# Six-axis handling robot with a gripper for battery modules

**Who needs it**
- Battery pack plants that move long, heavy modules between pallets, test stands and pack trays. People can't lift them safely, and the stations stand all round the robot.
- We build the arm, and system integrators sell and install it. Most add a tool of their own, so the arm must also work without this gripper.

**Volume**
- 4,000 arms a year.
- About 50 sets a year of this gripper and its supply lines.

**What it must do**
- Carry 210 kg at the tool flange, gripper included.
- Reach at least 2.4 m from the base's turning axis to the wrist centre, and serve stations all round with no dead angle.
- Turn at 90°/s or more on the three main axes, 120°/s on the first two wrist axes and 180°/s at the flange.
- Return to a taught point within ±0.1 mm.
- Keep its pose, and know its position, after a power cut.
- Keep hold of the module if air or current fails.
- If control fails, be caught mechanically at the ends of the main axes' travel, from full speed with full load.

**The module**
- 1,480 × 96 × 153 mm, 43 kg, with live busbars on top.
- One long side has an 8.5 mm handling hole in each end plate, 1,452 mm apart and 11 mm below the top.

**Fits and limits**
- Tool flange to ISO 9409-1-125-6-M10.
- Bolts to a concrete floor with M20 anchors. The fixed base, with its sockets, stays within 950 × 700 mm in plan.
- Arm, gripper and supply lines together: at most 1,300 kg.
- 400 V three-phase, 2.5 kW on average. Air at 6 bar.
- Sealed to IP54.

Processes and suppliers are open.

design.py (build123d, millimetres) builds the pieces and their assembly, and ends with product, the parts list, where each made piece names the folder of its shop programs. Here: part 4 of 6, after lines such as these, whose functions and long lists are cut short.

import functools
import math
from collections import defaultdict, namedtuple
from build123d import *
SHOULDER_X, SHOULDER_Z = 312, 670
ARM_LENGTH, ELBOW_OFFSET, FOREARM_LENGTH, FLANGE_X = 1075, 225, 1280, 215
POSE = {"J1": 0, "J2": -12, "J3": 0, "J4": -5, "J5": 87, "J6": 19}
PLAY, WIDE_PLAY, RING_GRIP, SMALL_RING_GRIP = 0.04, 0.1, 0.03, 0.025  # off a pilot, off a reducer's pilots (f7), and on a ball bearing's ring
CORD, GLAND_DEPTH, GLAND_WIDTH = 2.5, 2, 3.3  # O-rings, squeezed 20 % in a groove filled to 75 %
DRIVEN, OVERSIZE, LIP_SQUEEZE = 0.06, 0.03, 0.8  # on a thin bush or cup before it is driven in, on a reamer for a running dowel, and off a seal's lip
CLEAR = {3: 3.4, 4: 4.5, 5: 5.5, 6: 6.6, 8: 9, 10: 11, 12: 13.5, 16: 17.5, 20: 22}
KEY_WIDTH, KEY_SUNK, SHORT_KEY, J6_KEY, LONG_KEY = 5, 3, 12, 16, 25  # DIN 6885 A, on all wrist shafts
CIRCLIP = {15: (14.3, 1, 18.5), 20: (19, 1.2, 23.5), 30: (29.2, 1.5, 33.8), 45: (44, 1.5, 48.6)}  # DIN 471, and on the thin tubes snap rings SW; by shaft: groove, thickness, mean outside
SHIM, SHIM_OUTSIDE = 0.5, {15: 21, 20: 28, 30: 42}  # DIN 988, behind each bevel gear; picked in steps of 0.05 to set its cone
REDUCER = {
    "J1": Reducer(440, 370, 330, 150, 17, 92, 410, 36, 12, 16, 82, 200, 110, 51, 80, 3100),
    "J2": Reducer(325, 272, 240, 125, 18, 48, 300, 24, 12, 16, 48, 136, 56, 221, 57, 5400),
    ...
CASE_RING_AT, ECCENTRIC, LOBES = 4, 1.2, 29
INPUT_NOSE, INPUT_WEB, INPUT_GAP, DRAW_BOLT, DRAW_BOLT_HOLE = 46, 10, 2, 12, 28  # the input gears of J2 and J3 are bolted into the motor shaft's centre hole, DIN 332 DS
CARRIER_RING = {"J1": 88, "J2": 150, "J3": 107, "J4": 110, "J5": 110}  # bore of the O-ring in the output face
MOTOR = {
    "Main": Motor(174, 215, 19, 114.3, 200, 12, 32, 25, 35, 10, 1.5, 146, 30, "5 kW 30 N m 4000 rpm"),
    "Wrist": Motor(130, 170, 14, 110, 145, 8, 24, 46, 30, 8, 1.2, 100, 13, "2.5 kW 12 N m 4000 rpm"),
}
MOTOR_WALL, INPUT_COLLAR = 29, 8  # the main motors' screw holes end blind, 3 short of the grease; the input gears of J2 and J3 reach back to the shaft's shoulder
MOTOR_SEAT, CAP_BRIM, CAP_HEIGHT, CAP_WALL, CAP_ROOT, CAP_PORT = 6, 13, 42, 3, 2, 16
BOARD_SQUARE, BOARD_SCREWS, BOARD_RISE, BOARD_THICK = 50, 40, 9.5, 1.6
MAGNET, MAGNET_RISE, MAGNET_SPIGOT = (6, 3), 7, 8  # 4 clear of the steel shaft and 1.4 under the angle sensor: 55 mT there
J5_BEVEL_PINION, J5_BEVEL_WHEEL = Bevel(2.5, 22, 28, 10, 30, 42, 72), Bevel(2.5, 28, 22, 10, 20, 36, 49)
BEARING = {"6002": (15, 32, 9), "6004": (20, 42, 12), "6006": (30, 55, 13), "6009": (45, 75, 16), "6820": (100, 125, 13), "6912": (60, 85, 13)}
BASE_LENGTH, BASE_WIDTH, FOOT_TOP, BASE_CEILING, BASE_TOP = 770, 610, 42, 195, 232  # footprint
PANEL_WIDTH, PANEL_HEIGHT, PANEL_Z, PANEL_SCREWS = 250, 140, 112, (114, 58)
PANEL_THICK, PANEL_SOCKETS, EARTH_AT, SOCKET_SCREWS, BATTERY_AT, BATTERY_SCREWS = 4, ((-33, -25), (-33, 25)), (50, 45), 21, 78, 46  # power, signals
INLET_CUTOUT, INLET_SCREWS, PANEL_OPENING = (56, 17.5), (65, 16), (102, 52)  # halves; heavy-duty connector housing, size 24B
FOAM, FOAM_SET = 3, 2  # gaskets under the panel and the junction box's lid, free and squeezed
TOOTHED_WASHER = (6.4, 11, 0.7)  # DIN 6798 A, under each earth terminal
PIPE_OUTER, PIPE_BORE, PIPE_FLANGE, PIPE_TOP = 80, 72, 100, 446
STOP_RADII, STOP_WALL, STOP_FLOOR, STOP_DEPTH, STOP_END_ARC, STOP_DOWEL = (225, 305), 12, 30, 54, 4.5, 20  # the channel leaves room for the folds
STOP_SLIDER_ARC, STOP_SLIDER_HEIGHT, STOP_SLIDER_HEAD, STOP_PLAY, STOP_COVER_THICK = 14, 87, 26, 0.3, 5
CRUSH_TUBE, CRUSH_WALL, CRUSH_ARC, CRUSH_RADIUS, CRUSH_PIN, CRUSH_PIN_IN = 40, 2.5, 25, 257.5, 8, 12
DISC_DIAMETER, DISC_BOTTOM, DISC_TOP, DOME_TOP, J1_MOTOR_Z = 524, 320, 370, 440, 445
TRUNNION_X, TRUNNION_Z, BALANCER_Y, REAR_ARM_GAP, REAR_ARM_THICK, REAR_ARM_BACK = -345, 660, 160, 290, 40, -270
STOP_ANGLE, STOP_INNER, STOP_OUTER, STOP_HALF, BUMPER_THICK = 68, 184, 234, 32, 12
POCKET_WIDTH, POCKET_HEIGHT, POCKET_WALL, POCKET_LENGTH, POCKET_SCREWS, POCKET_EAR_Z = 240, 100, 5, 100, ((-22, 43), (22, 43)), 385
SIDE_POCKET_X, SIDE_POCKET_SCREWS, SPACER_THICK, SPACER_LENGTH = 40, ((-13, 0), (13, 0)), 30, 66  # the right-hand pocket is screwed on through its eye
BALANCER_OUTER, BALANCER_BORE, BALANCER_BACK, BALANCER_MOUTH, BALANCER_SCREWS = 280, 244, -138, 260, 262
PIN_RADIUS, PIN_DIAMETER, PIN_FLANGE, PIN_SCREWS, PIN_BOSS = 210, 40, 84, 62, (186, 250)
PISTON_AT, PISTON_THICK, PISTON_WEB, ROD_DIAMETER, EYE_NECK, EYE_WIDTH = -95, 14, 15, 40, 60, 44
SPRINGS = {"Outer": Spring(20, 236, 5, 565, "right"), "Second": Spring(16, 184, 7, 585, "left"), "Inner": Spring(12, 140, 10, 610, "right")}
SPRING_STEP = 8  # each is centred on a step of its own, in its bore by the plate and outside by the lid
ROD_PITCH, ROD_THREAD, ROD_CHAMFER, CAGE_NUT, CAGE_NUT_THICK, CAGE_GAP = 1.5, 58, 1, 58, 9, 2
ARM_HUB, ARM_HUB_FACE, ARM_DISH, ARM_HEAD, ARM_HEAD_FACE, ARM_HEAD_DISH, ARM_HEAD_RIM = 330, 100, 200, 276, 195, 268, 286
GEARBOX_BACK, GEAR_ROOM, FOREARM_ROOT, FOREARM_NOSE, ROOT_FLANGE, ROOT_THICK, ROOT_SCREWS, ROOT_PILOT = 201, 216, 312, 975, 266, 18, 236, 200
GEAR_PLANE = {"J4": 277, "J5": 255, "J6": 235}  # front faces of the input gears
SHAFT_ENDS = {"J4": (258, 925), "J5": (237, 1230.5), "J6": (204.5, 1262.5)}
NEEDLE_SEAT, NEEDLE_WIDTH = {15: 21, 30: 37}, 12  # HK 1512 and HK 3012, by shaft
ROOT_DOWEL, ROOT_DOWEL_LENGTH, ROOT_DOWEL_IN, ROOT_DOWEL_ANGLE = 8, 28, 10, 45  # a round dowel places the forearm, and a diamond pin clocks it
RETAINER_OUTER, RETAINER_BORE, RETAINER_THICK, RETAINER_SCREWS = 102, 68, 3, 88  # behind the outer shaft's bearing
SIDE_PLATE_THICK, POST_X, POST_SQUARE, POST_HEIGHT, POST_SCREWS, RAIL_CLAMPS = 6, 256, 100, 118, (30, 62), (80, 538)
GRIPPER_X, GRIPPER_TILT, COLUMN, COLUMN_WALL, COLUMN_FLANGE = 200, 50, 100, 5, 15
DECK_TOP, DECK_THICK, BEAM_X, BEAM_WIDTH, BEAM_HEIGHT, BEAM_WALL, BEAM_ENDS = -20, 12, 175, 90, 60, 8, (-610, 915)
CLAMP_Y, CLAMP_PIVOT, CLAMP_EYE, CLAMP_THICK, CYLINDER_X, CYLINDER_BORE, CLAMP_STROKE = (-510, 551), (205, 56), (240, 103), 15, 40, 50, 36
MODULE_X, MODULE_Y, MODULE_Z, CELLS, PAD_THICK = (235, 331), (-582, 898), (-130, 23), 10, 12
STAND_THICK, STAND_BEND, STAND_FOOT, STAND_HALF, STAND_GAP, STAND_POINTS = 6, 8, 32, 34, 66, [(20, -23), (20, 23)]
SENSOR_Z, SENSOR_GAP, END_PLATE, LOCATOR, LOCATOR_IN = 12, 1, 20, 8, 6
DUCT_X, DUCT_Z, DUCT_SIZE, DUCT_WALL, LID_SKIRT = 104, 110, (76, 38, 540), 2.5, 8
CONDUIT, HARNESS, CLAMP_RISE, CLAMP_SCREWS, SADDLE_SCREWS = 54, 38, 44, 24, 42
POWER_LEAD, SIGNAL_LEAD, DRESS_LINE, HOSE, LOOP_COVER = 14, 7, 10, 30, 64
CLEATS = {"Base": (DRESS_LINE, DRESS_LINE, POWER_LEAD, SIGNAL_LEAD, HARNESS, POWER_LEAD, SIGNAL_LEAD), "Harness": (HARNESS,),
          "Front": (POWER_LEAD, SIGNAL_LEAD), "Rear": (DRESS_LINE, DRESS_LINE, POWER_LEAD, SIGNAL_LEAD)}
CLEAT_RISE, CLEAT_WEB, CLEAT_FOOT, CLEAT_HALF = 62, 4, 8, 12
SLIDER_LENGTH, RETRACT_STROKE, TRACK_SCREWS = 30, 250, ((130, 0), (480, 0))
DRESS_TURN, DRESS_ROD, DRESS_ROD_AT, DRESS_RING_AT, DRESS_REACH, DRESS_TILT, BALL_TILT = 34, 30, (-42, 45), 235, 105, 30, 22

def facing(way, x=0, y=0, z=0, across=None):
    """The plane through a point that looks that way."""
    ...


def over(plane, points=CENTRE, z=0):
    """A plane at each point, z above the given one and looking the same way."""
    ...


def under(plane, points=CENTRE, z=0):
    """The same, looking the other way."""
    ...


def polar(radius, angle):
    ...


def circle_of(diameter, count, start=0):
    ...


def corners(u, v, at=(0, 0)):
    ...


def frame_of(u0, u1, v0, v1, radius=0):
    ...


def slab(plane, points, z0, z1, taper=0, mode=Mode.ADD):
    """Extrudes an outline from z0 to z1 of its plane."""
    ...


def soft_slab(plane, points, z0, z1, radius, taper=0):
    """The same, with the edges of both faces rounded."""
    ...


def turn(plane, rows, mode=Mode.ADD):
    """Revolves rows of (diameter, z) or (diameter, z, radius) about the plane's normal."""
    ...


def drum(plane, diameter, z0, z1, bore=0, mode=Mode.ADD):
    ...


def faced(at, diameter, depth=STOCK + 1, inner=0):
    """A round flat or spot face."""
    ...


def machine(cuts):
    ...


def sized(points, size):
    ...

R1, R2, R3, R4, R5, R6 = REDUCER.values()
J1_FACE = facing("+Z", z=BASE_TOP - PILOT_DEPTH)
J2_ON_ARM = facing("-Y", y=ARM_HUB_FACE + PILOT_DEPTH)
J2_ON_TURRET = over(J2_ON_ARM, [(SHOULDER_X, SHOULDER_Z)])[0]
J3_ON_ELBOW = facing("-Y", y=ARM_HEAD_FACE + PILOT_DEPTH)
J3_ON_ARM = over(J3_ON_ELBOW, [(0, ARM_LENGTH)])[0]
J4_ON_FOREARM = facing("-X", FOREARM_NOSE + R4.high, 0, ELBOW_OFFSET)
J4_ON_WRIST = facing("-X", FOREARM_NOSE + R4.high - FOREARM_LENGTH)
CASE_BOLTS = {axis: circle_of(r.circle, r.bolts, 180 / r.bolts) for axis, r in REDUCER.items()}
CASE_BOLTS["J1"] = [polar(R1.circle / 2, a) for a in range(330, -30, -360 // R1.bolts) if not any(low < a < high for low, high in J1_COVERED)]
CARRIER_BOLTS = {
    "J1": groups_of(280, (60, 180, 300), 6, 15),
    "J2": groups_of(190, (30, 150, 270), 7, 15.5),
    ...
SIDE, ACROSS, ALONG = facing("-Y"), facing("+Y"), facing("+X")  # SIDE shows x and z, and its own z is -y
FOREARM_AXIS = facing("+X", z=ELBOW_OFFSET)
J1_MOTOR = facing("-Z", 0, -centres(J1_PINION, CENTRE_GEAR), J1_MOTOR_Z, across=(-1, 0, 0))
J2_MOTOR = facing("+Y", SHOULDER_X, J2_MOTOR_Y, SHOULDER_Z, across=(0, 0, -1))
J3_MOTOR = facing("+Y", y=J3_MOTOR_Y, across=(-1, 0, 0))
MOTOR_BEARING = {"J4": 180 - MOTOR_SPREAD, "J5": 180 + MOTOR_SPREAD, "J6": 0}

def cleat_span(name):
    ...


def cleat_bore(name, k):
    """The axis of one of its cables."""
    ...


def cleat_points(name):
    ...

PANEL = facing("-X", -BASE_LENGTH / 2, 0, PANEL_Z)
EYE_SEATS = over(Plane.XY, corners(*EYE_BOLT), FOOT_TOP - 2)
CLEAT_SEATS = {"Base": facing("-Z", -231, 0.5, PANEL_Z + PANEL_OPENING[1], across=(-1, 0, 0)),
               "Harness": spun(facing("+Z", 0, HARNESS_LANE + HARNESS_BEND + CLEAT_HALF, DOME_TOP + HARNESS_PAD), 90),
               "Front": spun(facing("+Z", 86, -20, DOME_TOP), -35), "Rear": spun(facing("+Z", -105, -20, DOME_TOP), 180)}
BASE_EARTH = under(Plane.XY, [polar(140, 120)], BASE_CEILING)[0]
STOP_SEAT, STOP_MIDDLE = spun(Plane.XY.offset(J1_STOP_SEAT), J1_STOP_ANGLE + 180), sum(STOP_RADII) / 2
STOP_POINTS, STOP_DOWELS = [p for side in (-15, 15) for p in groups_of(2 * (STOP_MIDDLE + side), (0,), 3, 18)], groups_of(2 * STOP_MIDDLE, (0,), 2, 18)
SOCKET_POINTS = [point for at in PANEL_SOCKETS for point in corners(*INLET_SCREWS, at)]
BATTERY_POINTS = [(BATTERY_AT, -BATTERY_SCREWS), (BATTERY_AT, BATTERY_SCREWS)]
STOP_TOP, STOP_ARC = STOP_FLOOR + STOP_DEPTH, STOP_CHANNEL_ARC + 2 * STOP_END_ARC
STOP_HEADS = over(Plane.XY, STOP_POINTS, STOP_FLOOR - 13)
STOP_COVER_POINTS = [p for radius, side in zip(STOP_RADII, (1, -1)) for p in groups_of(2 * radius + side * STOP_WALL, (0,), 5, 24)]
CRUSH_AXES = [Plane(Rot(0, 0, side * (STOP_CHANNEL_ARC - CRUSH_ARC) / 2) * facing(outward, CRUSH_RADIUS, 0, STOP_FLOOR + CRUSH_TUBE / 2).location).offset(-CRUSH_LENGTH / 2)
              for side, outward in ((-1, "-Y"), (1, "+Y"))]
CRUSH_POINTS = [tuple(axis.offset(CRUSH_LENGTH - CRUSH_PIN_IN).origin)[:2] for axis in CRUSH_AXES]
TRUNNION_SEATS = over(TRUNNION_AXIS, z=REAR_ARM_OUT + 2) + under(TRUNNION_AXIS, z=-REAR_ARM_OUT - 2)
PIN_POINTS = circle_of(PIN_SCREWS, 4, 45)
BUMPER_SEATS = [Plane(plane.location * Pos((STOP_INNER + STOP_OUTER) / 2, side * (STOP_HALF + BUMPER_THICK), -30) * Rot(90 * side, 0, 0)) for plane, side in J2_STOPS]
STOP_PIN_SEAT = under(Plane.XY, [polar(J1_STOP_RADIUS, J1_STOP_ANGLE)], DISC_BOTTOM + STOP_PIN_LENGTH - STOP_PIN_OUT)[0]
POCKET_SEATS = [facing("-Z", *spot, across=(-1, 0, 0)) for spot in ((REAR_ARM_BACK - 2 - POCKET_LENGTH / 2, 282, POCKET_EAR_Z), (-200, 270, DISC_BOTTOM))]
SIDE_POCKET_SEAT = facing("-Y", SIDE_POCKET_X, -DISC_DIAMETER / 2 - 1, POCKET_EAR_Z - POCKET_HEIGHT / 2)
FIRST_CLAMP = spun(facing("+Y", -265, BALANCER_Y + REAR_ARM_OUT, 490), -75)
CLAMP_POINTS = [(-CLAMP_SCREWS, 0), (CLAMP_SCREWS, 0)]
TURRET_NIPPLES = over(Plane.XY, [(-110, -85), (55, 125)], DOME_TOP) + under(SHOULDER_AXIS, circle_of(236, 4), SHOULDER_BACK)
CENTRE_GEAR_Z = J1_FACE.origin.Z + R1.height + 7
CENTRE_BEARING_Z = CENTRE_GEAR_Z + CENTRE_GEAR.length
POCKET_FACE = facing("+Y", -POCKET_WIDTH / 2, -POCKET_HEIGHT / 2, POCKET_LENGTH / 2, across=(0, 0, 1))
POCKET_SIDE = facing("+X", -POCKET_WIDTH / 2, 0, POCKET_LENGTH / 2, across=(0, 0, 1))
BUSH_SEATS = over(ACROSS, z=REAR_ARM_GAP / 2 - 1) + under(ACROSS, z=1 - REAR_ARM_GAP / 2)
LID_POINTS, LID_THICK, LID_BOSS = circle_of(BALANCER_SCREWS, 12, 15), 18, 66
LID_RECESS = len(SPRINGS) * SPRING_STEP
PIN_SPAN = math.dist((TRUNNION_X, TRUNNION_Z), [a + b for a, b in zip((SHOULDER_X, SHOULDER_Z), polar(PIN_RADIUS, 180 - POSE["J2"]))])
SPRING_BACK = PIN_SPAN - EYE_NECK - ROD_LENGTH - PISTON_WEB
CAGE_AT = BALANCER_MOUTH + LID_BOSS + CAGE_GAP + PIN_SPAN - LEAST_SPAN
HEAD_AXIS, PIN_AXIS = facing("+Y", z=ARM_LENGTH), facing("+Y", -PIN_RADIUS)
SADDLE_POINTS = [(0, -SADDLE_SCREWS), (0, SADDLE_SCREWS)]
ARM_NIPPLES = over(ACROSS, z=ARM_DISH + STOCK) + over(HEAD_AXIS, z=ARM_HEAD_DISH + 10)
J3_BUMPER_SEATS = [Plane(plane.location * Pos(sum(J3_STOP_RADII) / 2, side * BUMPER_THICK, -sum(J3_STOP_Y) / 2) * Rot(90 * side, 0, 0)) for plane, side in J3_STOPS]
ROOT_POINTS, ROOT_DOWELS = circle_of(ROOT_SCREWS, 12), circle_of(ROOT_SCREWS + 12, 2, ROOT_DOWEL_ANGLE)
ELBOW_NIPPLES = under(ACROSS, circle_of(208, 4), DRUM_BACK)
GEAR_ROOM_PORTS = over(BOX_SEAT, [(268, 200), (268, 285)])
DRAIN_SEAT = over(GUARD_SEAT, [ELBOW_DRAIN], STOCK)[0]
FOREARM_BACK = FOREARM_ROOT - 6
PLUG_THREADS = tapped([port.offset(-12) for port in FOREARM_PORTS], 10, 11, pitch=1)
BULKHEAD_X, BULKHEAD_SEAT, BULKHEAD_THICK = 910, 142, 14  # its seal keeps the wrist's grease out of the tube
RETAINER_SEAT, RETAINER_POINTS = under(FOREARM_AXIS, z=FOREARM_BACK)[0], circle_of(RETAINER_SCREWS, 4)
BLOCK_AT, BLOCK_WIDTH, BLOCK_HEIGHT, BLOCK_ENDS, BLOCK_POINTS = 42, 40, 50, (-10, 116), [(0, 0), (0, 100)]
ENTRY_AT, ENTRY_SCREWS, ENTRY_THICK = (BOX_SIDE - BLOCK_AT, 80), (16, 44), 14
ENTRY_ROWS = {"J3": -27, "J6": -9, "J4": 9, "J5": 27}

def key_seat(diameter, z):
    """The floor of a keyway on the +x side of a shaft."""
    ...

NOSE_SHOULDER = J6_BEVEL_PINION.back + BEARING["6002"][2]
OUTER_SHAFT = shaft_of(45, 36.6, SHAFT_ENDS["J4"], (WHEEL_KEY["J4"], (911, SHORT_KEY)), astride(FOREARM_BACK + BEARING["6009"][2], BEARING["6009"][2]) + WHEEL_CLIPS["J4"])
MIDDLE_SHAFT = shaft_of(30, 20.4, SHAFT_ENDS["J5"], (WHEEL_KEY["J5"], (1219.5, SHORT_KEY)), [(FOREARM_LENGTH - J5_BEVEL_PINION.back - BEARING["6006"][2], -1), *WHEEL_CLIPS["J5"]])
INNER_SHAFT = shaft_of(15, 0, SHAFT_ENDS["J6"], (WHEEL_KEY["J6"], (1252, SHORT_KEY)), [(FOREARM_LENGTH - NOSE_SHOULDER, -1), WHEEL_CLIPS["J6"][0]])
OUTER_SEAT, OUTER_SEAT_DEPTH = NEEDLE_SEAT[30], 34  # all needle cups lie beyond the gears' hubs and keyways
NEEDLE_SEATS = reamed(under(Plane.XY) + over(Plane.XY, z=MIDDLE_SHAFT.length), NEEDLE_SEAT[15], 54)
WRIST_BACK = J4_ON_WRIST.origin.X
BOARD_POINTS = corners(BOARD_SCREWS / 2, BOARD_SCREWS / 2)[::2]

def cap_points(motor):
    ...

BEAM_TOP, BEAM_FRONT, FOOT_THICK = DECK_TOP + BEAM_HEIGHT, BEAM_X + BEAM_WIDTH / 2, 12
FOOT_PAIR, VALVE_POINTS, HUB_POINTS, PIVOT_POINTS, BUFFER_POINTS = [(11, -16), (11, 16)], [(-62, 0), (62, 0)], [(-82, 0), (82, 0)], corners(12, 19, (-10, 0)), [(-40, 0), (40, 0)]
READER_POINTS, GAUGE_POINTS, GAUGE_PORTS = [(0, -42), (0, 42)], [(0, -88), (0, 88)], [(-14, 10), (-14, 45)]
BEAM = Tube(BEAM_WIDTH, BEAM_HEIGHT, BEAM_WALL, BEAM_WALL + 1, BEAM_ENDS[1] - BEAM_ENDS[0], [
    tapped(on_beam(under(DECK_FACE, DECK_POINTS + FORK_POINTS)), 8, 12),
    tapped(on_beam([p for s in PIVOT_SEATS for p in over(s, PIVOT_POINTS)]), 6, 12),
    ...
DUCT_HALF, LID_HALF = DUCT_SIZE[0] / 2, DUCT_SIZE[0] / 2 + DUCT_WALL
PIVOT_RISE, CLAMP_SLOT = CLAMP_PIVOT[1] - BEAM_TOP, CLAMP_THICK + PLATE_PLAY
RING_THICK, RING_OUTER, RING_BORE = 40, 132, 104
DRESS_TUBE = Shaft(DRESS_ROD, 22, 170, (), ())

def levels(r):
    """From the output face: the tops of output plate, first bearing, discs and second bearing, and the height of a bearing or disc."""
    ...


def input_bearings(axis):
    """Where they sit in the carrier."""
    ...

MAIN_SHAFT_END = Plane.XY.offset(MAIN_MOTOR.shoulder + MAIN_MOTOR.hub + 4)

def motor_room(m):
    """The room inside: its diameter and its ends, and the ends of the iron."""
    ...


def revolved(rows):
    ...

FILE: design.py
def make_bumper(length, width):
    with BuildPart() as bumper:
        slab(Plane.XY, sized(corners(length / 2, width / 2), 4), 0, BUMPER_THICK, 5)
        drum(Plane.XY, 8, -10, 0)
    return bumper.part


# ================================================================ bought: electrics and dress pack
def make_base_socket():
    with BuildPart() as socket:
        insert = sized(corners(INLET_CUTOUT[0] - 0.5, INLET_CUTOUT[1] - 0.5), 2)
        slab(Plane.XY, sized(corners(70, 21.7), 4), 0, 3)
        slab(Plane.XY, sized(corners(60, 21.7), 4), 3, 29)
        slab(Plane.XY, insert, -17, 0)
        slab(Plane.XY, insert, 14, 29, mode=Mode.SUBTRACT)
        with Locations(*corners(*INLET_SCREWS)):
            Hole(CLEAR[4] / 2)
    return socket.part


def make_earth_terminal():
    with BuildPart() as terminal:
        slab(Plane.XY, [(-6, -6, 5), (6, -6, 5), (6, 14), (-6, 14)], 0, 1)
        drum(facing("+Y", z=4.2), 8, 11, 21)
        Hole(3.2)
    return terminal.part


def make_socket():
    with BuildPart() as socket:
        slab(Plane.XY, frame_of(-27, 27, -27, 27, 5), 0, 3)
        turn(Plane.XY, [(0, -16), (40, -16), (40, 22), (34, 22), (34, 8), (0, 8)])
        with Locations(*corners(SOCKET_SCREWS, SOCKET_SCREWS)):
            Hole(CLEAR[3] / 2)
    return socket.part


def make_harness_gland():
    with BuildPart() as gland:
        slab(Plane.XY, frame_of(-27, 27, -27, 27, 5), 0, 3)
        drum(Plane.XY, 49, 0, 30)
        Hole(HARNESS / 2)
        with Locations(*corners(SOCKET_SCREWS, SOCKET_SCREWS)):
            Hole(CLEAR[3] / 2)
    return gland.part


def make_battery_box():
    with BuildPart() as box:
        slab(Plane.XY, frame_of(-38, 38, -38, 38, 8), 0, 72)
        slab(Plane.XY, frame_of(-14, 14, -54, 54, 6), 0, 3)
        drum(Plane.XY, 15, -PANEL_THICK - 6, 0)  # bush for its lead
        with Locations((0, -BATTERY_SCREWS), (0, BATTERY_SCREWS)):
            Hole(CLEAR[4] / 2)
    return box.part


PLUG_SPOUT = facing("+X", 34, 0, 26)


def make_motor_plug():
    with BuildPart() as plug:
        turn(Plane.XY, [(28, 0), (38, 0), (38, 12), (32, 14), (32, 40, 6), (0, 40), (0, 12), (28, 12)])
        drum(PLUG_SPOUT, 22, -30, 0)
    return plug.part


def make_connector_block():
    with BuildPart() as block:
        slab(Plane.XY, frame_of(-BLOCK_WIDTH / 2, BLOCK_WIDTH / 2, *BLOCK_ENDS, 3), 0, BLOCK_HEIGHT)
        machine([faced(over(Plane.XY, BLOCK_POINTS), 4, 10)])
    return block.part


def make_socket_cap():
    return revolved([(0, 0), (40 - DRIVEN, 0), (40 - DRIVEN, -10), (44, -10), (44, 3, 2), (0, 3)])


ENTRY_LANES = {POWER_LEAD: 9, SIGNAL_LEAD: -10}


def make_cable_entry():
    with BuildPart() as entry:
        slab(Plane.XY, sized(corners(25, 50), 4), 0, ENTRY_THICK)
        with Locations(*corners(*ENTRY_SCREWS)):
            Hole(CLEAR[4] / 2)
        for lead, u in ENTRY_LANES.items():
            with Locations(*[(u, v) for v in ENTRY_ROWS.values()]):
                Hole(lead / 2)
    return entry.part


def make_cleat(name):
    top = CLEAT_RISE + max(CLEATS[name]) / 2 + 6
    with BuildPart() as cleat:
        slab(Plane.XY, sized(corners(CLEAT_HALF, cleat_span(name) / 2 + 17), 4), 0, top)
        for k, lead in enumerate(CLEATS[name]):
            drum(cleat_bore(name, k), lead, -CLEAT_HALF, CLEAT_HALF, mode=Mode.SUBTRACT)
        with Locations(*over(Plane.XY, cleat_points(name), top)):
            CounterBoreHole(CLEAR[6] / 2, 5.5, top - CLEAT_FOOT)
    return cleat.part


def make_pipe_bush():
    return revolved([(PIPE_BORE - 4, -24), (PIPE_BORE - 1, -24), (PIPE_BORE + DRIVEN, -22), (PIPE_BORE + DRIVEN, 0), (90, 0), (90, 12), (PIPE_BORE - 4, 12, 12)])


def make_magnet_holder():
    floor, spigot = MAGNET_RISE - MAGNET[1], MAGNET_SPIGOT - PLAY
    return revolved([(0, -6), (spigot - 1, -6), (spigot, -5.5), (spigot, 0), (12, 0), (12, MAGNET_RISE), (MAGNET[0], MAGNET_RISE), (MAGNET[0], floor), (0, floor)])


SOCKET_RISE, ENCODER_SPOUT = 12, facing("+X", 32, 0, 21)


def make_encoder_socket():
    with BuildPart() as socket:
        slab(Plane.XY, circle_of(23, 6), 0, 3)
        drum(Plane.XY, CAP_PORT, -9, SOCKET_RISE)
        drum(Plane.XY, 12, SOCKET_RISE - 9, SOCKET_RISE, mode=Mode.SUBTRACT)
    return socket.part


def make_socket_nut():
    with BuildPart() as nut:
        slab(Plane.XY, circle_of(23, 6), 0, 4)
        Hole(CAP_PORT / 2)
    return nut.part


def make_encoder_plug():
    with BuildPart() as plug:
        turn(Plane.XY, [(0, -8), (12, -8), (12, 0), (17, 0), (17, 11), (15, 12), (15, 30, 3), (0, 30)])
        drum(ENCODER_SPOUT, 12, -ENCODER_SPOUT.origin.X, 0)
    return plug.part


def make_saddle():
    half = HARNESS / 2 + 2
    with BuildPart() as saddle:
        slab(ALONG, [(-52, 0), (-half, 0), (-half, 2 * half, 12), (half, 2 * half, 12), (half, 0), (52, 0), (52, 3), (half + 3, 3), (half + 3, 2 * half + 3, 15),
                     (-half - 3, 2 * half + 3, 15), (-half - 3, 3), (-52, 3)], -16, 16)
        with Locations(*SADDLE_POINTS):
            Hole(CLEAR[6] / 2)
    return saddle.part


def make_conduit_clamp(bore):
    """With a ribbed insert that grips the conduit, or a wider, smooth one that guides it."""
    with BuildPart() as clamp:
        soft_slab(SIDE, [(-36, 0), (36, 0), (42, CLAMP_RISE + 42, 38), (-42, CLAMP_RISE + 42, 38)], -17, 17, 2)
        turn(facing("+Y", z=CLAMP_RISE), [(0, -17), (COIL_SEAT, -17), (COIL_SEAT, -9), (bore, -9), (bore, 9), (COIL_SEAT, 9), (COIL_SEAT, 17), (0, 17)], Mode.SUBTRACT)
        machine([faced(over(Plane.XY, CLAMP_POINTS), 8, 16)])
    return clamp.part


COIL_WIRE, COIL_TURNS, COIL_FREE = 5, 17, 440  # 1.4 N/mm: 50 N at rest, 400 N drawn out
TRACK_ENDS = (RAIL_CLAMPS[0] + 17, RAIL_CLAMPS[1] - 19)
SLIDER_FRONT = TRACK_ENDS[0] + SLIDER_LENGTH
COIL_LENGTH, COIL_SEAT = RAIL_CLAMPS[1] - 9 - SLIDER_FRONT, CONDUIT + 3 * COIL_WIRE + 2


def track_section(play=0):
    half = [(7 + play, 0), (7 + play, 3 - play), (12 + play, 3 - play), (12 + play, 6 + play)]
    return half + [(-u, v) for u, v in half[::-1]]


def make_retract_track():
    with BuildPart() as track:
        slab(ALONG, track_section(), *TRACK_ENDS)
        slab(ALONG, frame_of(-20, 20, 0, 6), SLIDER_FRONT + RETRACT_STROKE, SLIDER_FRONT + RETRACT_STROKE + 12)  # end stop
        with Locations(*TRACK_SCREWS):
            Hole(2.5)
    return track.part


def make_retract_slider():
    axis = facing("+X", z=CLAMP_RISE)
    with BuildPart() as slider:
        slab(ALONG, frame_of(-22, 22, 0.3, 24, 2), TRACK_ENDS[0], SLIDER_FRONT)
        drum(axis, COIL_SEAT + 5, TRACK_ENDS[0], SLIDER_FRONT)
        drum(axis, CONDUIT + 3.5, SLIDER_FRONT, SLIDER_FRONT + 6)
        drum(axis, CONDUIT, TRACK_ENDS[0], SLIDER_FRONT + 6, mode=Mode.SUBTRACT)
        slab(ALONG, track_section(0.1), *TRACK_ENDS, mode=Mode.SUBTRACT)
    return slider.part


def make_retract_spring():
    with BuildPart() as spring:
        with BuildLine():
            path = Helix((COIL_LENGTH - 8) / COIL_TURNS, COIL_LENGTH - 8, CONDUIT / 2 + COIL_WIRE, center=(0, 0, 4))
        with BuildSketch(Plane(path @ 0, z_dir=path % 0)):
            Circle(COIL_WIRE / 2)
        sweep(is_frenet=True)
        drum(Plane.XY, COIL_SEAT - 1, 0, COIL_WIRE + 2, CONDUIT + 4)  # closed coils
        drum(Plane.XY, COIL_SEAT - 1, COIL_LENGTH - COIL_WIRE - 2, COIL_LENGTH, CONDUIT + 4)
    return spring.part


def make_cable_tie():
    def loop(out):
        half = [(DUCT_HALF + out, -out, out), (LID_HALF + out, DUCT_SIZE[1] - LID_SKIRT - out / 30), (LID_HALF + out, DUCT_SIZE[1] + DUCT_WALL + out, out)]
        return half + [(-u, *rest) for u, *rest in half[::-1]]

    with BuildPart() as tie:
        slab(Plane.XY, loop(1.2), 0, 4.8)
        slab(Plane.XY, loop(0), 0, 4.8, mode=Mode.SUBTRACT)
    return tie.part


def make_hose_collar():
    return revolved([(HOSE, -14), (CONDUIT + DRIVEN, -14), (CONDUIT + DRIVEN, 0), (60, 0), (60, 6), (50, 8), (50, 24, 2), (HOSE, 24)])


def make_tube_plug():
    return revolved([(0, -10), (DRESS_TUBE.bore + DRIVEN, -10), (DRESS_TUBE.bore + DRIVEN, 0), (DRESS_ROD, 0), (DRESS_ROD, 3, 2), (0, 3)])


BALL_AXIS = Plane(Rot(0, BALL_TILT, 0))


def make_ball_sleeve():
    with BuildPart() as ball:
        turn(Plane.XY, [(0, -36), (100, -36, 4), (100, -26), (94, -24), (RING_BORE - WIDE_PLAY, -20), (RING_BORE - WIDE_PLAY, RING_THICK / 2), (RING_BORE + 6, RING_THICK / 2),
                        (RING_BORE + 6, 24), (92, 36), (0, 36)])
        turn(BALL_AXIS, [(0, 0), (70, 0), (70, 66), (76, 68), (76, 84, 4), (0, 84)])
        turn(BALL_AXIS, [(0, -60), (CONDUIT + 20, -60), (CONDUIT, -10), (CONDUIT, 84), (0, 84)], Mode.SUBTRACT)
    return ball.part


# ================================================================ bought: pneumatics, and the module that is carried
ROD_REACH = CLAMP_EYE[0] - CYLINDER_X
CYLINDER_PORTS, CYLINDER_SWITCH = (-14, -156), facing("+X", -50, 0, 30)
LOCK_PORT = 4  # air here lifts the spring-applied rod lock in the front cap


def make_cylinder_barrel():
    with BuildPart() as barrel:
        cap, tube = CYLINDER_BORE + 8, CYLINDER_BORE + 4
        turn(ALONG, [(0, -172), (cap, -172, 3), (cap, -142), (tube, -142), (tube, -28), (cap, -28), (cap, 12, 3), (32, 12), (32, 24), (0, 24)])
        boss, trunnion = STAND_GAP / 2 - 2 * WIDE_PLAY, STAND_GAP / 2 + STAND_THICK + 2
        drum(ACROSS, 22, -boss, boss)
        drum(ACROSS, 12 - PLAY, -trunnion, trunnion)
        drum(facing("+Z", LOCK_PORT), 10, 0, 43)
        for x in CYLINDER_PORTS:  # with throttles
            turn(facing("+Z", x), [(0, 0), (14, 0), (14, 46), (5, 46), (5, 56), (10, 56), (10, 61), (0, 61)])
        slab(CYLINDER_SWITCH, sized(corners(5, 4), 1), -56, 0)
        drum(ALONG, CYLINDER_BORE, -CLAMP_STROKE - 70, -48, mode=Mode.SUBTRACT)
        drum(ALONG, 20.06, -50, 24, mode=Mode.SUBTRACT)
    return barrel.part


def make_cylinder_rod():
    with BuildPart() as rod:
        drum(ALONG, CYLINDER_BORE - 0.1, -70, -52)
        drum(ALONG, 20, -52, ROD_REACH - 40)
        slab(SIDE, frame_of(ROD_REACH - 48, ROD_REACH + 14, -14, 14, 10), -15, 15)
        drum(facing("+Y", ROD_REACH), 20, -18, 18)
        slab(ALONG, circle_of(24 / math.cos(math.pi / 6), 6), ROD_REACH - 56, ROD_REACH - 48)  # lock nut
        slab(SIDE, frame_of(ROD_REACH - 36, ROD_REACH + 15, -15, 15), -CLAMP_SLOT / 2, CLAMP_SLOT / 2, mode=Mode.SUBTRACT)
        drum(facing("+Y", ROD_REACH), 10, -18, 18, mode=Mode.SUBTRACT)
    return rod.part


def make_valve_island():
    with BuildPart() as island:
        slab(Plane.XY, frame_of(-70, 70, -46, 46, 4), 0, 8)
        for k in range(5):
            slab(SIDE, [(-52, 8), (52, 8), (52, 92, 4), (30, 108, 4), (-52, 108, 6)], 18 * k - 44, 18 * k - 28)
        with Locations(*VALVE_POINTS):
            Hole(CLEAR[6] / 2)
    return island.part


HUB_PORTS = [(x, y) for x in (-54, -18, 18, 54) for y in (-14, 14)]


def make_sensor_hub():
    with BuildPart() as hub:
        slab(Plane.XY, frame_of(-90, 90, -30, 30, 8), 0, 8)
        slab(Plane.XY, frame_of(-74, 74, -30, 30, 8), 8, 60)
        with Locations(*HUB_POINTS):
            Hole(CLEAR[6] / 2)
        machine([faced(over(Plane.XY, HUB_PORTS, 50), 12, 10)])
    return hub.part


def make_sensor_plug():
    return revolved([(0, -8), (12, -8), (12, 0), (17, 0), (17, 14), (14, 16), (14, 40), (8, 52), (0, 52)])


def make_sensor():
    with BuildPart() as sensor:
        drum(Plane.XY, 12, -30, MODULE_X[0] - BEAM_FRONT - SENSOR_GAP)
        slab(Plane.XY, circle_of(19.6, 6), 0, 8)
    return sensor.part


def make_locating_pin():
    shoulder = MODULE_X[0] - BEAM_FRONT - SENSOR_GAP
    with BuildPart() as pin:
        turn(Plane.XY, [(0, -10), (10, -10), (10, 0), (14, 0), (14, shoulder), (LOCATOR, shoulder), (LOCATOR, shoulder + 10), (3, shoulder + 16), (0, shoulder + 16)])
        slab(Plane.XY, circle_of(19.6, 6), 0, 6)
    return pin.part


def make_code_reader():
    with BuildPart() as reader:
        slab(Plane.XY, frame_of(-30, 30, -50, 50, 6), 0, 4)
        soft_slab(Plane.XY, frame_of(-26, 26, -32, 32, 8), 1, 66, 4)
        drum(facing("+X", z=36), 40, 20, 44)
        drum(facing("+X", z=36), 30, 40, 44, mode=Mode.SUBTRACT)
        with Locations(*READER_POINTS):
            Hole(CLEAR[5] / 2)
    return reader.part


def make_distance_gauge():
    with BuildPart() as gauge:
        slab(Plane.XY, frame_of(-34, 34, -98, 98, 6), 0, 4)
        slab(Plane.XY, frame_of(-28, 28, -76, 76, 6), 4, 18)
        with Locations(*GAUGE_POINTS):
            Hole(CLEAR[5] / 2)
        machine([faced(over(Plane.XY, GAUGE_PORTS, 8), 12, 10)])
    return gauge.part


def make_beam_plug():
    with BuildPart() as plug:
        slab(Plane.XY, frame_of(-BEAM_WIDTH / 2, BEAM_WIDTH / 2, -BEAM_HEIGHT / 2, BEAM_HEIGHT / 2, BEAM.radius), 0, 5)
        slab(Plane.XY, frame_of(BEAM_WALL - BEAM_WIDTH / 2, BEAM_WIDTH / 2 - BEAM_WALL, BEAM_WALL - BEAM_HEIGHT / 2, BEAM_HEIGHT / 2 - BEAM_WALL, 2), -14, 0)
        Hole(6)
    return plug.part


MODULE_WIDTH, MODULE_HEIGHT = MODULE_X[1] - MODULE_X[0], MODULE_Z[1] - MODULE_Z[0]
CELL_LENGTH = (MODULE_Y[1] - MODULE_Y[0] - 2 * END_PLATE) / CELLS


def make_cell_row():
    with BuildPart() as row:
        slab(Plane.XY, frame_of(0, MODULE_WIDTH, 0, CELLS * CELL_LENGTH), 0, MODULE_HEIGHT - 4)
        fillet(row.edges().filter_by(Axis.Y).group_by(Axis.Z)[0], 3)
    return row.part


def make_busbar_tray():
    with BuildPart() as tray:
        slab(Plane.XY, frame_of(0, MODULE_WIDTH, 0, CELLS * CELL_LENGTH), 0, 4)
        with BuildSketch():
            with Locations(*BUSBARS):
                SlotOverall(84, 26, rotation=90)
            with Locations(*[(x, y + CELL_LENGTH / 2) for x, y in BUSBARS[:-2]]):
                Circle(9)
        extrude(amount=4, mode=Mode.SUBTRACT)
    return tray.part


BUSBARS = [(x, (k + 0.5) * CELL_LENGTH) for k in range(CELLS) for x in (MODULE_WIDTH / 4, 3 * MODULE_WIDTH / 4)]


def make_busbar():
    with BuildPart() as bar:
        with BuildSketch():
            Rectangle(14, 40)
            with Locations((0, -24), (0, 24)):
                SlotOverall(34, 24, rotation=90)
        extrude(amount=3.5)
    return bar.part


def make_module_end():
    with BuildPart() as end:
        Box(MODULE_WIDTH, MODULE_HEIGHT, END_PLATE, align=(Align.CENTER, Align.CENTER, Align.MIN))
        with BuildSketch(Plane.XY.offset(END_PLATE)):
            with GridLocations(30, 36, 3, 4):
                RectangleRounded(24, 30, 3)
        extrude(amount=-8, mode=Mode.SUBTRACT)
        for side in (-1, 1):  # its handling holes
            drum(facing("+X", -MODULE_WIDTH / 2, side * (SENSOR_Z - sum(MODULE_Z) / 2), LOCATOR_IN), LOCATOR + 0.5, 0, 18, mode=Mode.SUBTRACT)
    return end.part


def make_module_terminal():
    with BuildPart() as terminal:
        soft_slab(Plane.XY, frame_of(-30, 30, -11, 11, 5), 0, 14, 3)
    return terminal.part


# ================================================================ the links in their pose
BASE = Rot(0, 0, -90)
TURRET = BASE * Rot(0, 0, POSE["J1"])
ARM = TURRET * Pos(SHOULDER_X, 0, SHOULDER_Z) * Rot(0, POSE["J2"], 0)
FOREARM = ARM * Pos(0, 0, ARM_LENGTH) * Rot(0, POSE["J3"], 0)
WRIST = FOREARM * Pos(FOREARM_LENGTH, 0, ELBOW_OFFSET) * Rot(POSE["J4"], 0, 0)
HAND = WRIST * Rot(0, POSE["J5"], 0)
TOOL = HAND * Pos(FLANGE_X, 0, 0) * Rot(POSE["J6"], 0, 0)
GRIPPER = TOOL * Pos(GRIPPER_X, 0, 0) * Rot(0, -GRIPPER_TILT, 0)
BALANCER_DIP = math.degrees(math.asin((TRUNNION_Z - SHOULDER_Z - polar(PIN_RADIUS, 180 - POSE["J2"])[1]) / PIN_SPAN))
BALANCER = TURRET * Pos(TRUNNION_X, BALANCER_Y, TRUNNION_Z) * Rot(0, 90 + BALANCER_DIP, 0)
FRAMES = {"base": BASE, "turret": TURRET, "arm": ARM, "forearm": FOREARM, "wrist": WRIST, "hand": HAND, "tool": GRIPPER}

# ================================================================ placing the copies, in the order of assembly
PLACES, BODIES, JOINS, SCREWS, O_RINGS = defaultdict(list), defaultdict(list), [], {}, {}
BENCHES = [[]]  # the steps of the robot, and of the groups that are being built beside it


def point(frame, x=0, y=0, z=0):
    return list((frame * Pos(x, y, z)).position)


def way(frame, x=0, y=0, z=0):
    return list((frame * Pos(x, y, z)).position - frame.position)


def at(frame, planes):
    return frame * planes.location if isinstance(planes, Plane) else [frame * plane.location for plane in planes]


def up(frame, z=0, turned_over=False):
    return frame * Pos(0, 0, z) * Rot(180 * turned_over, 0, 0)


def place(piece, body, *frames):
    names = [f"{piece}-{len(PLACES[piece]) + k + 1}" for k in range(len(frames))]
    PLACES[piece] += frames
    BODIES[body] += names
    return names


def step(copies, comes_from=None, travel=0):
    BENCHES[-1].append({"put": copies, **({"from": comes_from, "travel": travel} if BENCHES[-1] else {})})


def lead_in(copies, *moves):
    """For what comes in by several straight moves, given from its place outward."""
    BENCHES[-1].append({"put": copies, "path": list(moves)})


def fit(piece, body, frame, travel=50, comes_from=None, **joins):
    """Places one copy, which comes in along its own z (travel under 0: from below), and joins it: press="Shaft-1"."""
    name, = place(piece, body, frame)
    step([name], comes_from or way(frame, z=math.copysign(1, travel)), abs(travel))
    JOINS.extend([name, other, how] for how, other in joins.items())
    return name


def screws(thread, length, body, frames, around=None):
    """around: the middle of a ring of screws that come in from the side before they drop into their holes."""
    piece = f"Screw M{thread}x{length}"
    SCREWS[piece] = (thread, length)
    if around is None:
        return step(place(piece, body, *frames), way(frames[0], z=1), length + 2)
    for frame in frames:
        outward = (frame.position - around.position).normalized() * 150
        lead_in(place(piece, body, frame), way(frame, z=length + 6), list(outward))


def nipples(body, frames):
    for frame in frames:
        fit("Grease nipple", body, frame, 12)


def outlets(body, frames):
    """Screws with sealant, taken out while the room is filled with grease."""
    for frame in frames:
        screws(8, 8, body, [frame])


def o_ring(bore, body, frame, travel):
    O_RINGS[f"O-ring {bore}"] = bore
    fit(f"O-ring {bore}", body, frame, travel)


def bench():
    BENCHES.append([])


def mount(group, comes_from, travel):
    steps = BENCHES.pop()
    BENCHES[-1].append({"group": group, "steps": steps})
    step([f"@{group}"], comes_from, travel)


def bearing(number, frame, shaft, housing, travel):
    """shaft, housing: (body, copy); a copy that is fitted later is given by its name, and None where the ring is a push fit."""
    rings = place(f"Bearing {number} inner", shaft[0], frame) + place(f"Bearing {number} outer", housing[0], frame)
    step(rings, way(frame, z=math.copysign(1, travel)), abs(travel))
    JOINS.extend([ring, copy, "press"] for ring, (_, copy) in zip(rings, (shaft, housing)) if copy)


KEYS = {SHORT_KEY: "Key", J6_KEY: "J6 key", LONG_KEY: "Long key"}


def key(body, frame, diameter, keyway, shaft):
    z, length = keyway
    name, = place(KEYS[length], body, at(frame, key_seat(diameter, z)))
    lead_in([name], way(frame, x=4), way(frame, z=40 if z > 50 else -40))
    JOINS.append([name, shaft, "press"])


def circlip(body, frame, sizes, k):
    """The shaft's circlip number k, over its nearer end."""
    z, side = sizes.clips[k]
    travel = sizes.length - z + 5 if z > sizes.length / 2 else -z - 5
    fit(f"Circlip {sizes.outer}", body, up(frame, z - CIRCLIP[sizes.outer][1] * (side < 0)), travel, snap=f"{body.capitalize()}-1")


def shim(body, apex, gear):
    fit(f"Shim {gear.bore}", body, up(apex, gear.back - SHIM), -40)


def in_mesh(apex, gear, mate):
    """A bevel gear's frame, turned until its gaps meet the teeth of its mate in the frame given."""
    def bearing_of(frame, other):
        axis = (frame.inverse() * other * Pos(0, 0, 1)).position
        return math.degrees(math.atan2(axis.Y, axis.X))
    return apex * Rot(0, 0, (bearing_of(apex, mate) + (bearing_of(mate, apex) * gear.mate - 180) / gear.teeth) % (360 / gear.teeth))


def reducer(axis, case, carrier, drive, travel=200):
    """case, carrier and drive: each a body, and a frame on the axis that clocks that part. No drive: the input gear comes with the motor."""
    r, (carrier, frame) = REDUCER[axis], carrier
    plate_top, first, second, _, row = levels(r)
    step(place(f"{axis} reducer case", *case) + place(f"{axis} reducer seal", case[0], up(frame, 6))
         + place(f"{axis} case O-ring", case[0], up(frame, r.high + CASE_RING_AT))
         + (place(f"{axis} carrier O-ring", carrier, up(frame, GLAND_DEPTH - CORD / 2)) if axis in CARRIER_RING else [])
         + place(f"{axis} reducer carrier", carrier, frame) + place(f"{axis} main bearing", carrier, up(frame, plate_top), up(frame, second))
         + place(f"{axis} cycloid disc", carrier, frame * Pos(ECCENTRIC, 0, first + 1), frame * Pos(-ECCENTRIC, 0, first + row + 2))
         + place(f"{axis} crankshaft", carrier, *at(frame, over(Plane.XY, circle_of(r.cranks, 3))))
         + [name for spot in at(frame, input_bearings(axis)) for name in place(f"{axis} input bearing", carrier, spot)]
         + (place(f"{axis} input gear", drive[0], frame * Rot(0, 0, clocked(frame, drive[1]))) if drive else []), way(frame, z=math.copysign(1, travel)), abs(travel))


def clocked(frame, like):
    """The angle that turns a frame's x to that of another on the same axis."""
    x = (frame.inverse() * like * Pos(1, 0, 0)).position
    return math.degrees(math.atan2(x.Y, x.X))


MOTORS = {}

def motor(axis, size, body, frame, shaft_angle=0, pinion=None, plug_angle=0, lead=(0, -1, 0)):
    """Builds a motor up with its encoder and its pinion or input gear, and screws it on. lead: the way that the encoder's plug points on its link."""
    m, rotor_body, shaft = MOTOR[size], f"{axis} rotor", frame * Rot(0, 0, shaft_angle)
    _, back, front, _, _ = motor_room(m)
    o_ring(math.ceil(m.pilot - 2 * CORD), body, up(frame, MOTOR_SEAT - GLAND_DEPTH / 2), -20)
    bench()
    housing, rotor = place(f"{size} motor housing", body, frame) + place(f"{size} motor rotor", rotor_body, shaft)
    step([housing, rotor, *place(f"{size} motor stator", body, frame), *place(f"{size} motor brake", body, up(frame, back)),
          *place(f"{size} motor bearing", body, up(frame, back - 12), up(frame, front))])
    rear = up(frame, -m.length, True)
    holder, magnet = place("Magnet holder", rotor_body, rear) + place("Encoder magnet", rotor_body, up(rear, MAGNET_RISE - MAGNET[1]))
    step([holder, magnet], way(rear, z=1), 20)
    JOINS.append([holder, rotor, "glue"])  # retaining compound, so that no pressing goes through the motor's bearings
    board = up(frame, -m.length - BOARD_RISE - BOARD_THICK)
    fit("Encoder board", body, board, -30)
    screws(3, 6, body, at(board, under(Plane.XY, BOARD_POINTS)))
    o_ring(m.cap - 4, body, up(rear, CORD / 2 - GLAND_DEPTH), 30)
    bench()
    fit(f"{size} encoder cap", body, rear)
    fit("Encoder socket", body, up(rear, CAP_HEIGHT), 12)
    fit("Socket nut", body, up(rear, CAP_HEIGHT - CAP_WALL, True), 45)
    mount(f"{axis} cap", way(rear, z=1), 50)  # the socket's short lead is plugged into the board first
    screws(4, 10, body, at(rear, over(Plane.XY, cap_points(m), CAP_WALL)))
    if pinion:
        fit(pinion, rotor_body, up(shaft, m.shoulder + m.hub, True), -50)
        fit(f"{size} circlip", rotor_body, up(shaft, m.shoulder + m.hub), 10, snap=rotor)
    else:
        fit(f"{axis} input gear", rotor_body, up(shaft, m.shoulder + REDUCER[axis].height + INPUT_COLLAR, True), -50)
        screws(DRAW_BOLT, 35, rotor_body, [up(at(shaft, MAIN_SHAFT_END), 1 + INPUT_WEB)])
    mount(f"{axis} motor", way(frame, z=-1), 100)
    screws(m.bolt, {12: 35, 8: 25}[m.bolt], body, at(frame, under(Plane.XY, circle_of(m.circle, 4, 45), -m.flange)))
    plug = at(frame, facing("+X", m.square / 2 + 6, 0, 32 - m.length)) * Rot(0, 0, plug_angle)
    fit("Motor plug", body, plug, 16, press=housing)  # pushed on and held by its coupling nut
    signal = Plane(point(rear, z=CAP_HEIGHT + SOCKET_RISE), x_dir=way(FRAMES[body], *lead), z_dir=way(rear, z=1)).location
    fit("Encoder plug", body, signal, 12)
    MOTORS[axis] = {"by": [housing, rotor], "frame": frame, "plug": plug, "signal": signal, "rear": rear, "board": board, "body": body}


def earth_stud(body, frame, grip=0):
    """In a casting, or with a nut through a sheet as thick as grip; the washer's teeth bite through the paint."""
    fit("Toothed washer", body, frame, 10)
    fit("Earth terminal", body, up(frame, TOOTHED_WASHER[2]), 10)
    screws(6, 16 if grip else 12, body, [up(frame, TOOTHED_WASHER[2] + 1)])
    if grip:
        fit("Nut", body, up(frame, -grip, True), 20)


def cleat(name, body):
    spot = at(FRAMES[body], CLEAT_SEATS[name])
    fit(f"{name} cleat", body, spot, 180)
    screws(6, 20, body, at(spot, over(Plane.XY, cleat_points(name), CLEAT_FOOT)))


def conduit_clamp(body, frame, length, grip, piece="Conduit clamp"):
    fit(piece, body, frame, 60, way(frame, y=1))
    screws(8, length, body, at(frame, under(Plane.XY, CLAMP_POINTS, -grip)))


# ---- J1: the carrier stands on the base, the case carries the turret
J1 = at(BASE, J1_FACE)
fit("Base", "base", BASE)
fit("Cable pipe", "base", up(J1, -6), press="Base-1")
reducer("J1", ("turret", at(TURRET, J1_FACE)), ("base", J1), ("centre gear", J1 * Rot(0, 0, 90)), 260)
screws(16, 60, "base", at(BASE, under(Plane.XY, CARRIER_BOLTS["J1"], BASE_CEILING)))
# Centre gear and upper bearing are warmed and dropped on, so that no pressing goes through the lower one
fit("Centre gear", "centre gear", up(BASE, CENTRE_GEAR_Z) * Rot(0, 0, 90), 80, press="J1 input gear-1")
bearing("6820", up(BASE, CENTRE_BEARING_Z), ("centre gear", "J1 input gear-1"), ("turret", None), 60)
fit("Pipe bush", "base", up(BASE, BASE_CEILING, True), 40, press="Base-1")
cleat("Base", "base")
earth_stud("base", at(BASE, BASE_EARTH))
J1_STOP = at(BASE, STOP_SEAT)
for spot in at(J1_STOP, over(Plane.XY, STOP_DOWELS, -STOP_DOWEL)):
    fit("Dowel 20x40", "base", spot, 30, press="Base-1")
fit("Stop track", "base", J1_STOP, 150)
screws(12, 35, "base", at(J1_STOP, STOP_HEADS))
fit("Stop slider", "stop slider", up(J1_STOP, STOP_FLOOR + WIDE_PLAY), 60)
for spot, pin in zip(at(J1_STOP, CRUSH_AXES), at(J1_STOP, over(Plane.XY, CRUSH_POINTS, STOP_FLOOR + CRUSH_TUBE - 60))):
    tube = fit("Crush tube", "base", spot, 60, way(BASE, z=1))
    JOINS.append([tube, fit("Dowel 8x60", "base", pin, 70, press="Stop track-1"), "press"])
fit("Stop cover", "base", up(J1_STOP, STOP_TOP))
screws(6, 16, "base", at(J1_STOP, over(Plane.XY, STOP_COVER_POINTS, STOP_TOP + STOP_COVER_THICK)))
fit("Panel gasket", "base", at(BASE, PANEL), 20)
PANEL_FRAME = up(at(BASE, PANEL), FOAM_SET)
EARTH = at(PANEL_FRAME, under(Plane.XY, [EARTH_AT])[0])
bench()
fit("Connector panel", "base", PANEL_FRAME)
earth_stud("base", EARTH, PANEL_THICK)
for spot in at(PANEL_FRAME, over(Plane.XY, PANEL_SOCKETS, PANEL_THICK)):
    fit("Base socket", "base", spot)
fit("Battery box", "base", PANEL_FRAME * Pos(BATTERY_AT, 0, PANEL_THICK))
screws(4, 8, "base", at(PANEL_FRAME, over(Plane.XY, SOCKET_POINTS + BATTERY_POINTS, PANEL_THICK + 3)))
mount("connector panel", way(PANEL_FRAME, z=1), 50)
screws(6, 12, "base", at(PANEL_FRAME, over(Plane.XY, corners(*PANEL_SCREWS), PANEL_THICK)))
step(place("Eye bolt", "base", *at(BASE, EYE_SEATS)), [0, 0, 1], 40)
bench()
fit("Turret", "turret", TURRET)
fit("Stop pin", "turret", at(TURRET, STOP_PIN_SEAT), 60, press="Turret-1")
mount("turret", [0, 0, 1], 200)
screws(12, 70, "turret", at(TURRET, over(Plane.XY, CASE_BOLTS["J1"], DISC_TOP - 2)))
fit("Pipe seal", "turret", up(TURRET, DOME_TOP, True), -30, press="Turret-1")
fit("Pipe bush", "base", up(BASE, PIPE_TOP), 40, press="Cable pipe-1")
for name in ("Harness", "Front", "Rear"):
    cleat(name, "turret")
nipples("turret", at(TURRET, TURRET_NIPPLES[1:3]))
outlets("turret", at(TURRET, TURRET_NIPPLES[:1] + TURRET_NIPPLES[3:]))
motor("J1", "Main", "turret", at(TURRET, J1_MOTOR), 90, "J1 pinion", 90, (-1, 0, 0))
for spot in at(TURRET, BUMPER_SEATS):
    fit("Bumper", "turret", spot, 14)
for spot in at(TURRET, POCKET_SEATS):  # stowed here, where they bear no load; the robot is lifted by the eye bolts
    fit("Fork pocket", "turret", spot * POCKET_FACE.location.inverse(), 20, way(spot, z=1))
    screws(12, 25, "turret", at(spot, over(Plane.XY, POCKET_SCREWS, POCKET_WALL)))
SPACER = at(TURRET, SIDE_POCKET_SEAT)
fit("Pocket spacer", "turret", SPACER, 20)
fit("Fork pocket", "turret", up(SPACER, SPACER_LENGTH) * POCKET_SIDE.location.inverse(), 20, way(SPACER, z=1))
screws(12, 90, "turret", at(SPACER, over(Plane.XY, SIDE_POCKET_SCREWS, SPACER_LENGTH + POCKET_WALL)))
CLAMPS = [("turret", at(TURRET, FIRST_CLAMP))]
conduit_clamp(*CLAMPS[-1], 50, REAR_ARM_THICK)

# ---- J2: the case sits in the turret, the carrier takes the lower arm
J2 = at(ARM, J2_ON_ARM)
reducer("J2", ("turret", at(TURRET, J2_ON_TURRET)), ("arm", J2), None, -140)
screws(12, 50, "turret", at(TURRET, under(J2_ON_TURRET, CASE_BOLTS["J2"], R2.low)))
motor("J2", "Main", "turret", at(TURRET, J2_MOTOR), lead=(-2, 0, -1))

# ---- balancer: the rod pulls the plate against the springs
bench()
fit("Balancer lid", "balancer", up(BALANCER, BALANCER_MOUTH))
fit("Rod bush", "balancer", up(BALANCER, BALANCER_MOUTH + LID_RECESS + 1), press="Balancer lid-1")
fit("Balancer rod", "balancer rod", up(BALANCER, SPRING_BACK + PISTON_WEB), 450)
SPRING_SEATS = {name: up(BALANCER, SPRING_BACK + k * SPRING_STEP) for k, name in enumerate(SPRINGS)}
for name in reversed(SPRINGS):
    fit(f"{name} spring", "balancer", SPRING_SEATS[name], -400)
fit("Spring plate", "balancer rod", up(BALANCER, SPRING_BACK - PISTON_THICK), -40)
screws(20, 50, "balancer rod", [up(BALANCER, SPRING_BACK, True)])
# A draw bar in the eye's thread squeezes the springs and pulls the rod out through the lid; the nuts then hold them, and the shell goes on and comes off unloaded.
for k in range(2):
    fit("Cage nut", "balancer rod", up(BALANCER, CAGE_AT + k * CAGE_NUT_THICK), 70)
fit("Balancer shell", "balancer", BALANCER, -450)
screws(8, 35, "balancer", at(BALANCER, over(Plane.XY, LID_POINTS, BALANCER_MOUTH + LID_THICK)))
for spot in at(BALANCER, BUSH_SEATS):
    fit("Trunnion bush", "balancer", up(spot, -20), 30, press="Balancer shell-1")
fit("Rod eye", "balancer rod", up(BALANCER, PIN_SPAN))
mount("balancer", [0, 0, 1], 400)
for spot in at(TURRET, TRUNNION_SEATS):
    fit("Trunnion pin", "turret", up(spot, 10, True), -70)
    screws(8, 25, "turret", at(spot, over(Plane.XY, PIN_POINTS, 10)))

# ---- lower arm
fit("Lower arm", "arm", ARM, 400, way(ARM, y=1))
screws(16, 120, "arm", at(J2, under(Plane.XY, CARRIER_BOLTS["J2"], J2_ON_ARM.origin.Y - ARM_DISH)))
fit("Rod pin", "arm", up(at(ARM, PIN_AXIS), PIN_BOSS[1] + 10, True), -130)
screws(8, 25, "arm", at(ARM, over(PIN_AXIS, PIN_POINTS, PIN_BOSS[1] + 10)))
outlets("arm", at(ARM, ARM_NIPPLES))
for spot in at(ARM, J3_BUMPER_SEATS):
    fit("Elbow bumper", "arm", spot, 14)

# ---- J3: the case sits on the elbow housing, the carrier on the lower arm
J3 = at(FOREARM, J3_ON_ELBOW)
bench()
fit("Elbow housing", "forearm", FOREARM)
reducer("J3", ("forearm", J3), ("arm", at(ARM, J3_ON_ARM)), None, -120)
screws(12, 65, "forearm", at(J3, under(Plane.XY, CASE_BOLTS["J3"], R3.low)))
nipples("forearm", at(FOREARM, ELBOW_NIPPLES[:1] + GEAR_ROOM_PORTS[:1]))
outlets("forearm", at(FOREARM, ELBOW_NIPPLES[1:] + GEAR_ROOM_PORTS[1:] + [DRAIN_SEAT]))
motor("J3", "Main", "forearm", at(FOREARM, J3_MOTOR), lead=(1, 0, 1))
# Both pins lead the forearm before the inner shaft's tail enters its cup; the diamond's lands lie across the line between them
ROUND_PIN, DIAMOND_PIN = at(FOREARM, over(FOREARM_AXIS, ROOT_DOWELS, FOREARM_ROOT - ROOT_DOWEL_IN))
fit("Dowel 8x28", "forearm", ROUND_PIN, 20, press="Elbow housing-1")
fit("Diamond pin", "forearm", DIAMOND_PIN * Rot(0, 0, ROOT_DOWEL_ANGLE), 20, press="Elbow housing-1")
fit("Needle bearing 15", "forearm", at(FOREARM, FOREARM_AXIS.offset(GEAR_ROOM - NEEDLE_WIDTH)), 120, press="Elbow housing-1")
mount("elbow", way(ARM, y=-1), 150)
screws(12, 90, "arm", at(ARM, under(J3_ON_ARM, CARRIER_BOLTS["J3"], J3_ON_ARM.origin.Y - ARM_HEAD_DISH)))

# ---- forearm, J4 and the three nested shafts
J4, SHAFTS, FORWARD = at(FOREARM, J4_ON_FOREARM), at(FOREARM, FOREARM_AXIS), way(FOREARM, x=1)
SHAFT = {axis: up(SHAFTS, SHAFT_ENDS[axis][0]) * Rot(0, 0, MOTOR_BEARING[axis] + 180) for axis in GEAR_PLANE}
WHEEL = {axis: up(SHAFT[axis], GEAR_PLANE[axis] - SHAFT_ENDS[axis][0], True) for axis in GEAR_PLANE}
NECK = at(WRIST, ALONG)
APEX = {axis: up(NECK * Rot(0, 0, clocked(NECK, SHAFT[axis])), 0, True) for axis in ("J5", "J6")}


def input_wheel(axis, body, sizes, k):
    """Shrunk on over its key, against the circlip k; a second one follows where there is room."""
    shaft = f"{body.capitalize()}-1"
    circlip(body, SHAFT[axis], sizes, k)
    key(body, SHAFT[axis], sizes.outer, sizes.keys[0], shaft)
    fit(f"{axis} wheel", body, WHEEL[axis], 40, press=shaft)
    if sizes.clips[k + 1:]:
        circlip(body, SHAFT[axis], sizes, k + 1)


o_ring(ROOT_PILOT - 6, "forearm", up(SHAFTS, FOREARM_BACK - GLAND_DEPTH / 2), 20)
bench()
fit("Forearm", "forearm", FOREARM)
step(place("Screw plug", "forearm", *at(FOREARM, PLUG_THREADS.at)), way(FOREARM, x=-1), 20)
fit("Bulkhead", "forearm", up(SHAFTS, BULKHEAD_X - BULKHEAD_THICK), 90, press="Forearm-1")
fit("Forearm seal", "forearm", up(SHAFTS, BULKHEAD_X, True), -80, press="Bulkhead-1")
bench()
fit("Outer shaft", "outer shaft", SHAFT["J4"])
fit("Needle bearing 30", "outer shaft", up(SHAFT["J4"], OUTER_SEAT_DEPTH - NEEDLE_WIDTH), -40, press="Outer shaft-1")
key("outer shaft", SHAFT["J4"], OUTER_SHAFT.outer, OUTER_SHAFT.keys[1], "Outer shaft-1")
reducer("J4", ("forearm", J4), ("wrist", at(WRIST, J4_ON_WRIST)), ("outer shaft", SHAFT["J4"]), -60)
JOINS.append(["Outer shaft-1", "J4 input gear-1", "press"])
mount("J4 reducer", FORWARD, 750)
screws(8, 45, "forearm", at(J4, under(Plane.XY, CASE_BOLTS["J4"], R4.low)))
circlip("outer shaft", SHAFT["J4"], OUTER_SHAFT, 0)
bearing("6009", up(SHAFTS, FOREARM_BACK), ("outer shaft", None), ("forearm", "Forearm-1"), -80)
fit("Bearing retainer", "forearm", at(FOREARM, RETAINER_SEAT), 60)
screws(5, 16, "forearm", at(FOREARM, over(RETAINER_SEAT, RETAINER_POINTS, RETAINER_THICK)))
circlip("outer shaft", SHAFT["J4"], OUTER_SHAFT, 1)
input_wheel("J4", "outer shaft", OUTER_SHAFT, 2)
bench()
fit("Middle shaft", "middle shaft", SHAFT["J5"])
# The steady halves the inner shaft's span: it whirls at 7,600 rpm, and runs at 3,000
fit("Steady bush", "middle shaft", up(SHAFT["J5"], MIDDLE_SHAFT.length / 2 - 10), -520, glue="Middle shaft-1")
fit("Needle bearing 15", "middle shaft", up(SHAFT["J5"], NEEDLE_SEATS.depth - NEEDLE_WIDTH), -40, press="Middle shaft-1")
fit("Needle bearing 15", "middle shaft", up(SHAFT["J5"], MIDDLE_SHAFT.length - NEEDLE_SEATS.depth), 40, press="Middle shaft-1")
circlip("middle shaft", SHAFT["J5"], MIDDLE_SHAFT, 0)
bearing("6006", up(NECK, -J5_BEVEL_PINION.back - BEARING["6006"][2]), ("middle shaft", None), ("wrist", "Bevel cartridge-1"), 60)
fit("Bevel cartridge", "wrist", up(NECK, WRIST_BACK), -1000)
fit("Needle bearing 30", "wrist", up(NECK, WRIST_BACK + 2), -800, press="Bevel cartridge-1")
fit("Bore circlip", "wrist", up(NECK, -J5_BEVEL_PINION.back), 30, snap="Bevel cartridge-1")
shim("middle shaft", APEX["J5"], J5_BEVEL_PINION)
key("middle shaft", SHAFT["J5"], MIDDLE_SHAFT.outer, MIDDLE_SHAFT.keys[1], "Middle shaft-1")
fit("J5 bevel pinion", "middle shaft", APEX["J5"], -40, press="Middle shaft-1")
bench()
fit("Inner shaft", "inner shaft", SHAFT["J6"])
circlip("inner shaft", SHAFT["J6"], INNER_SHAFT, 0)
mount("inner shaft", FORWARD, 1100)
bearing("6002", up(NECK, -NOSE_SHOULDER), ("inner shaft", None), ("middle shaft", "J5 bevel pinion-1"), 40)
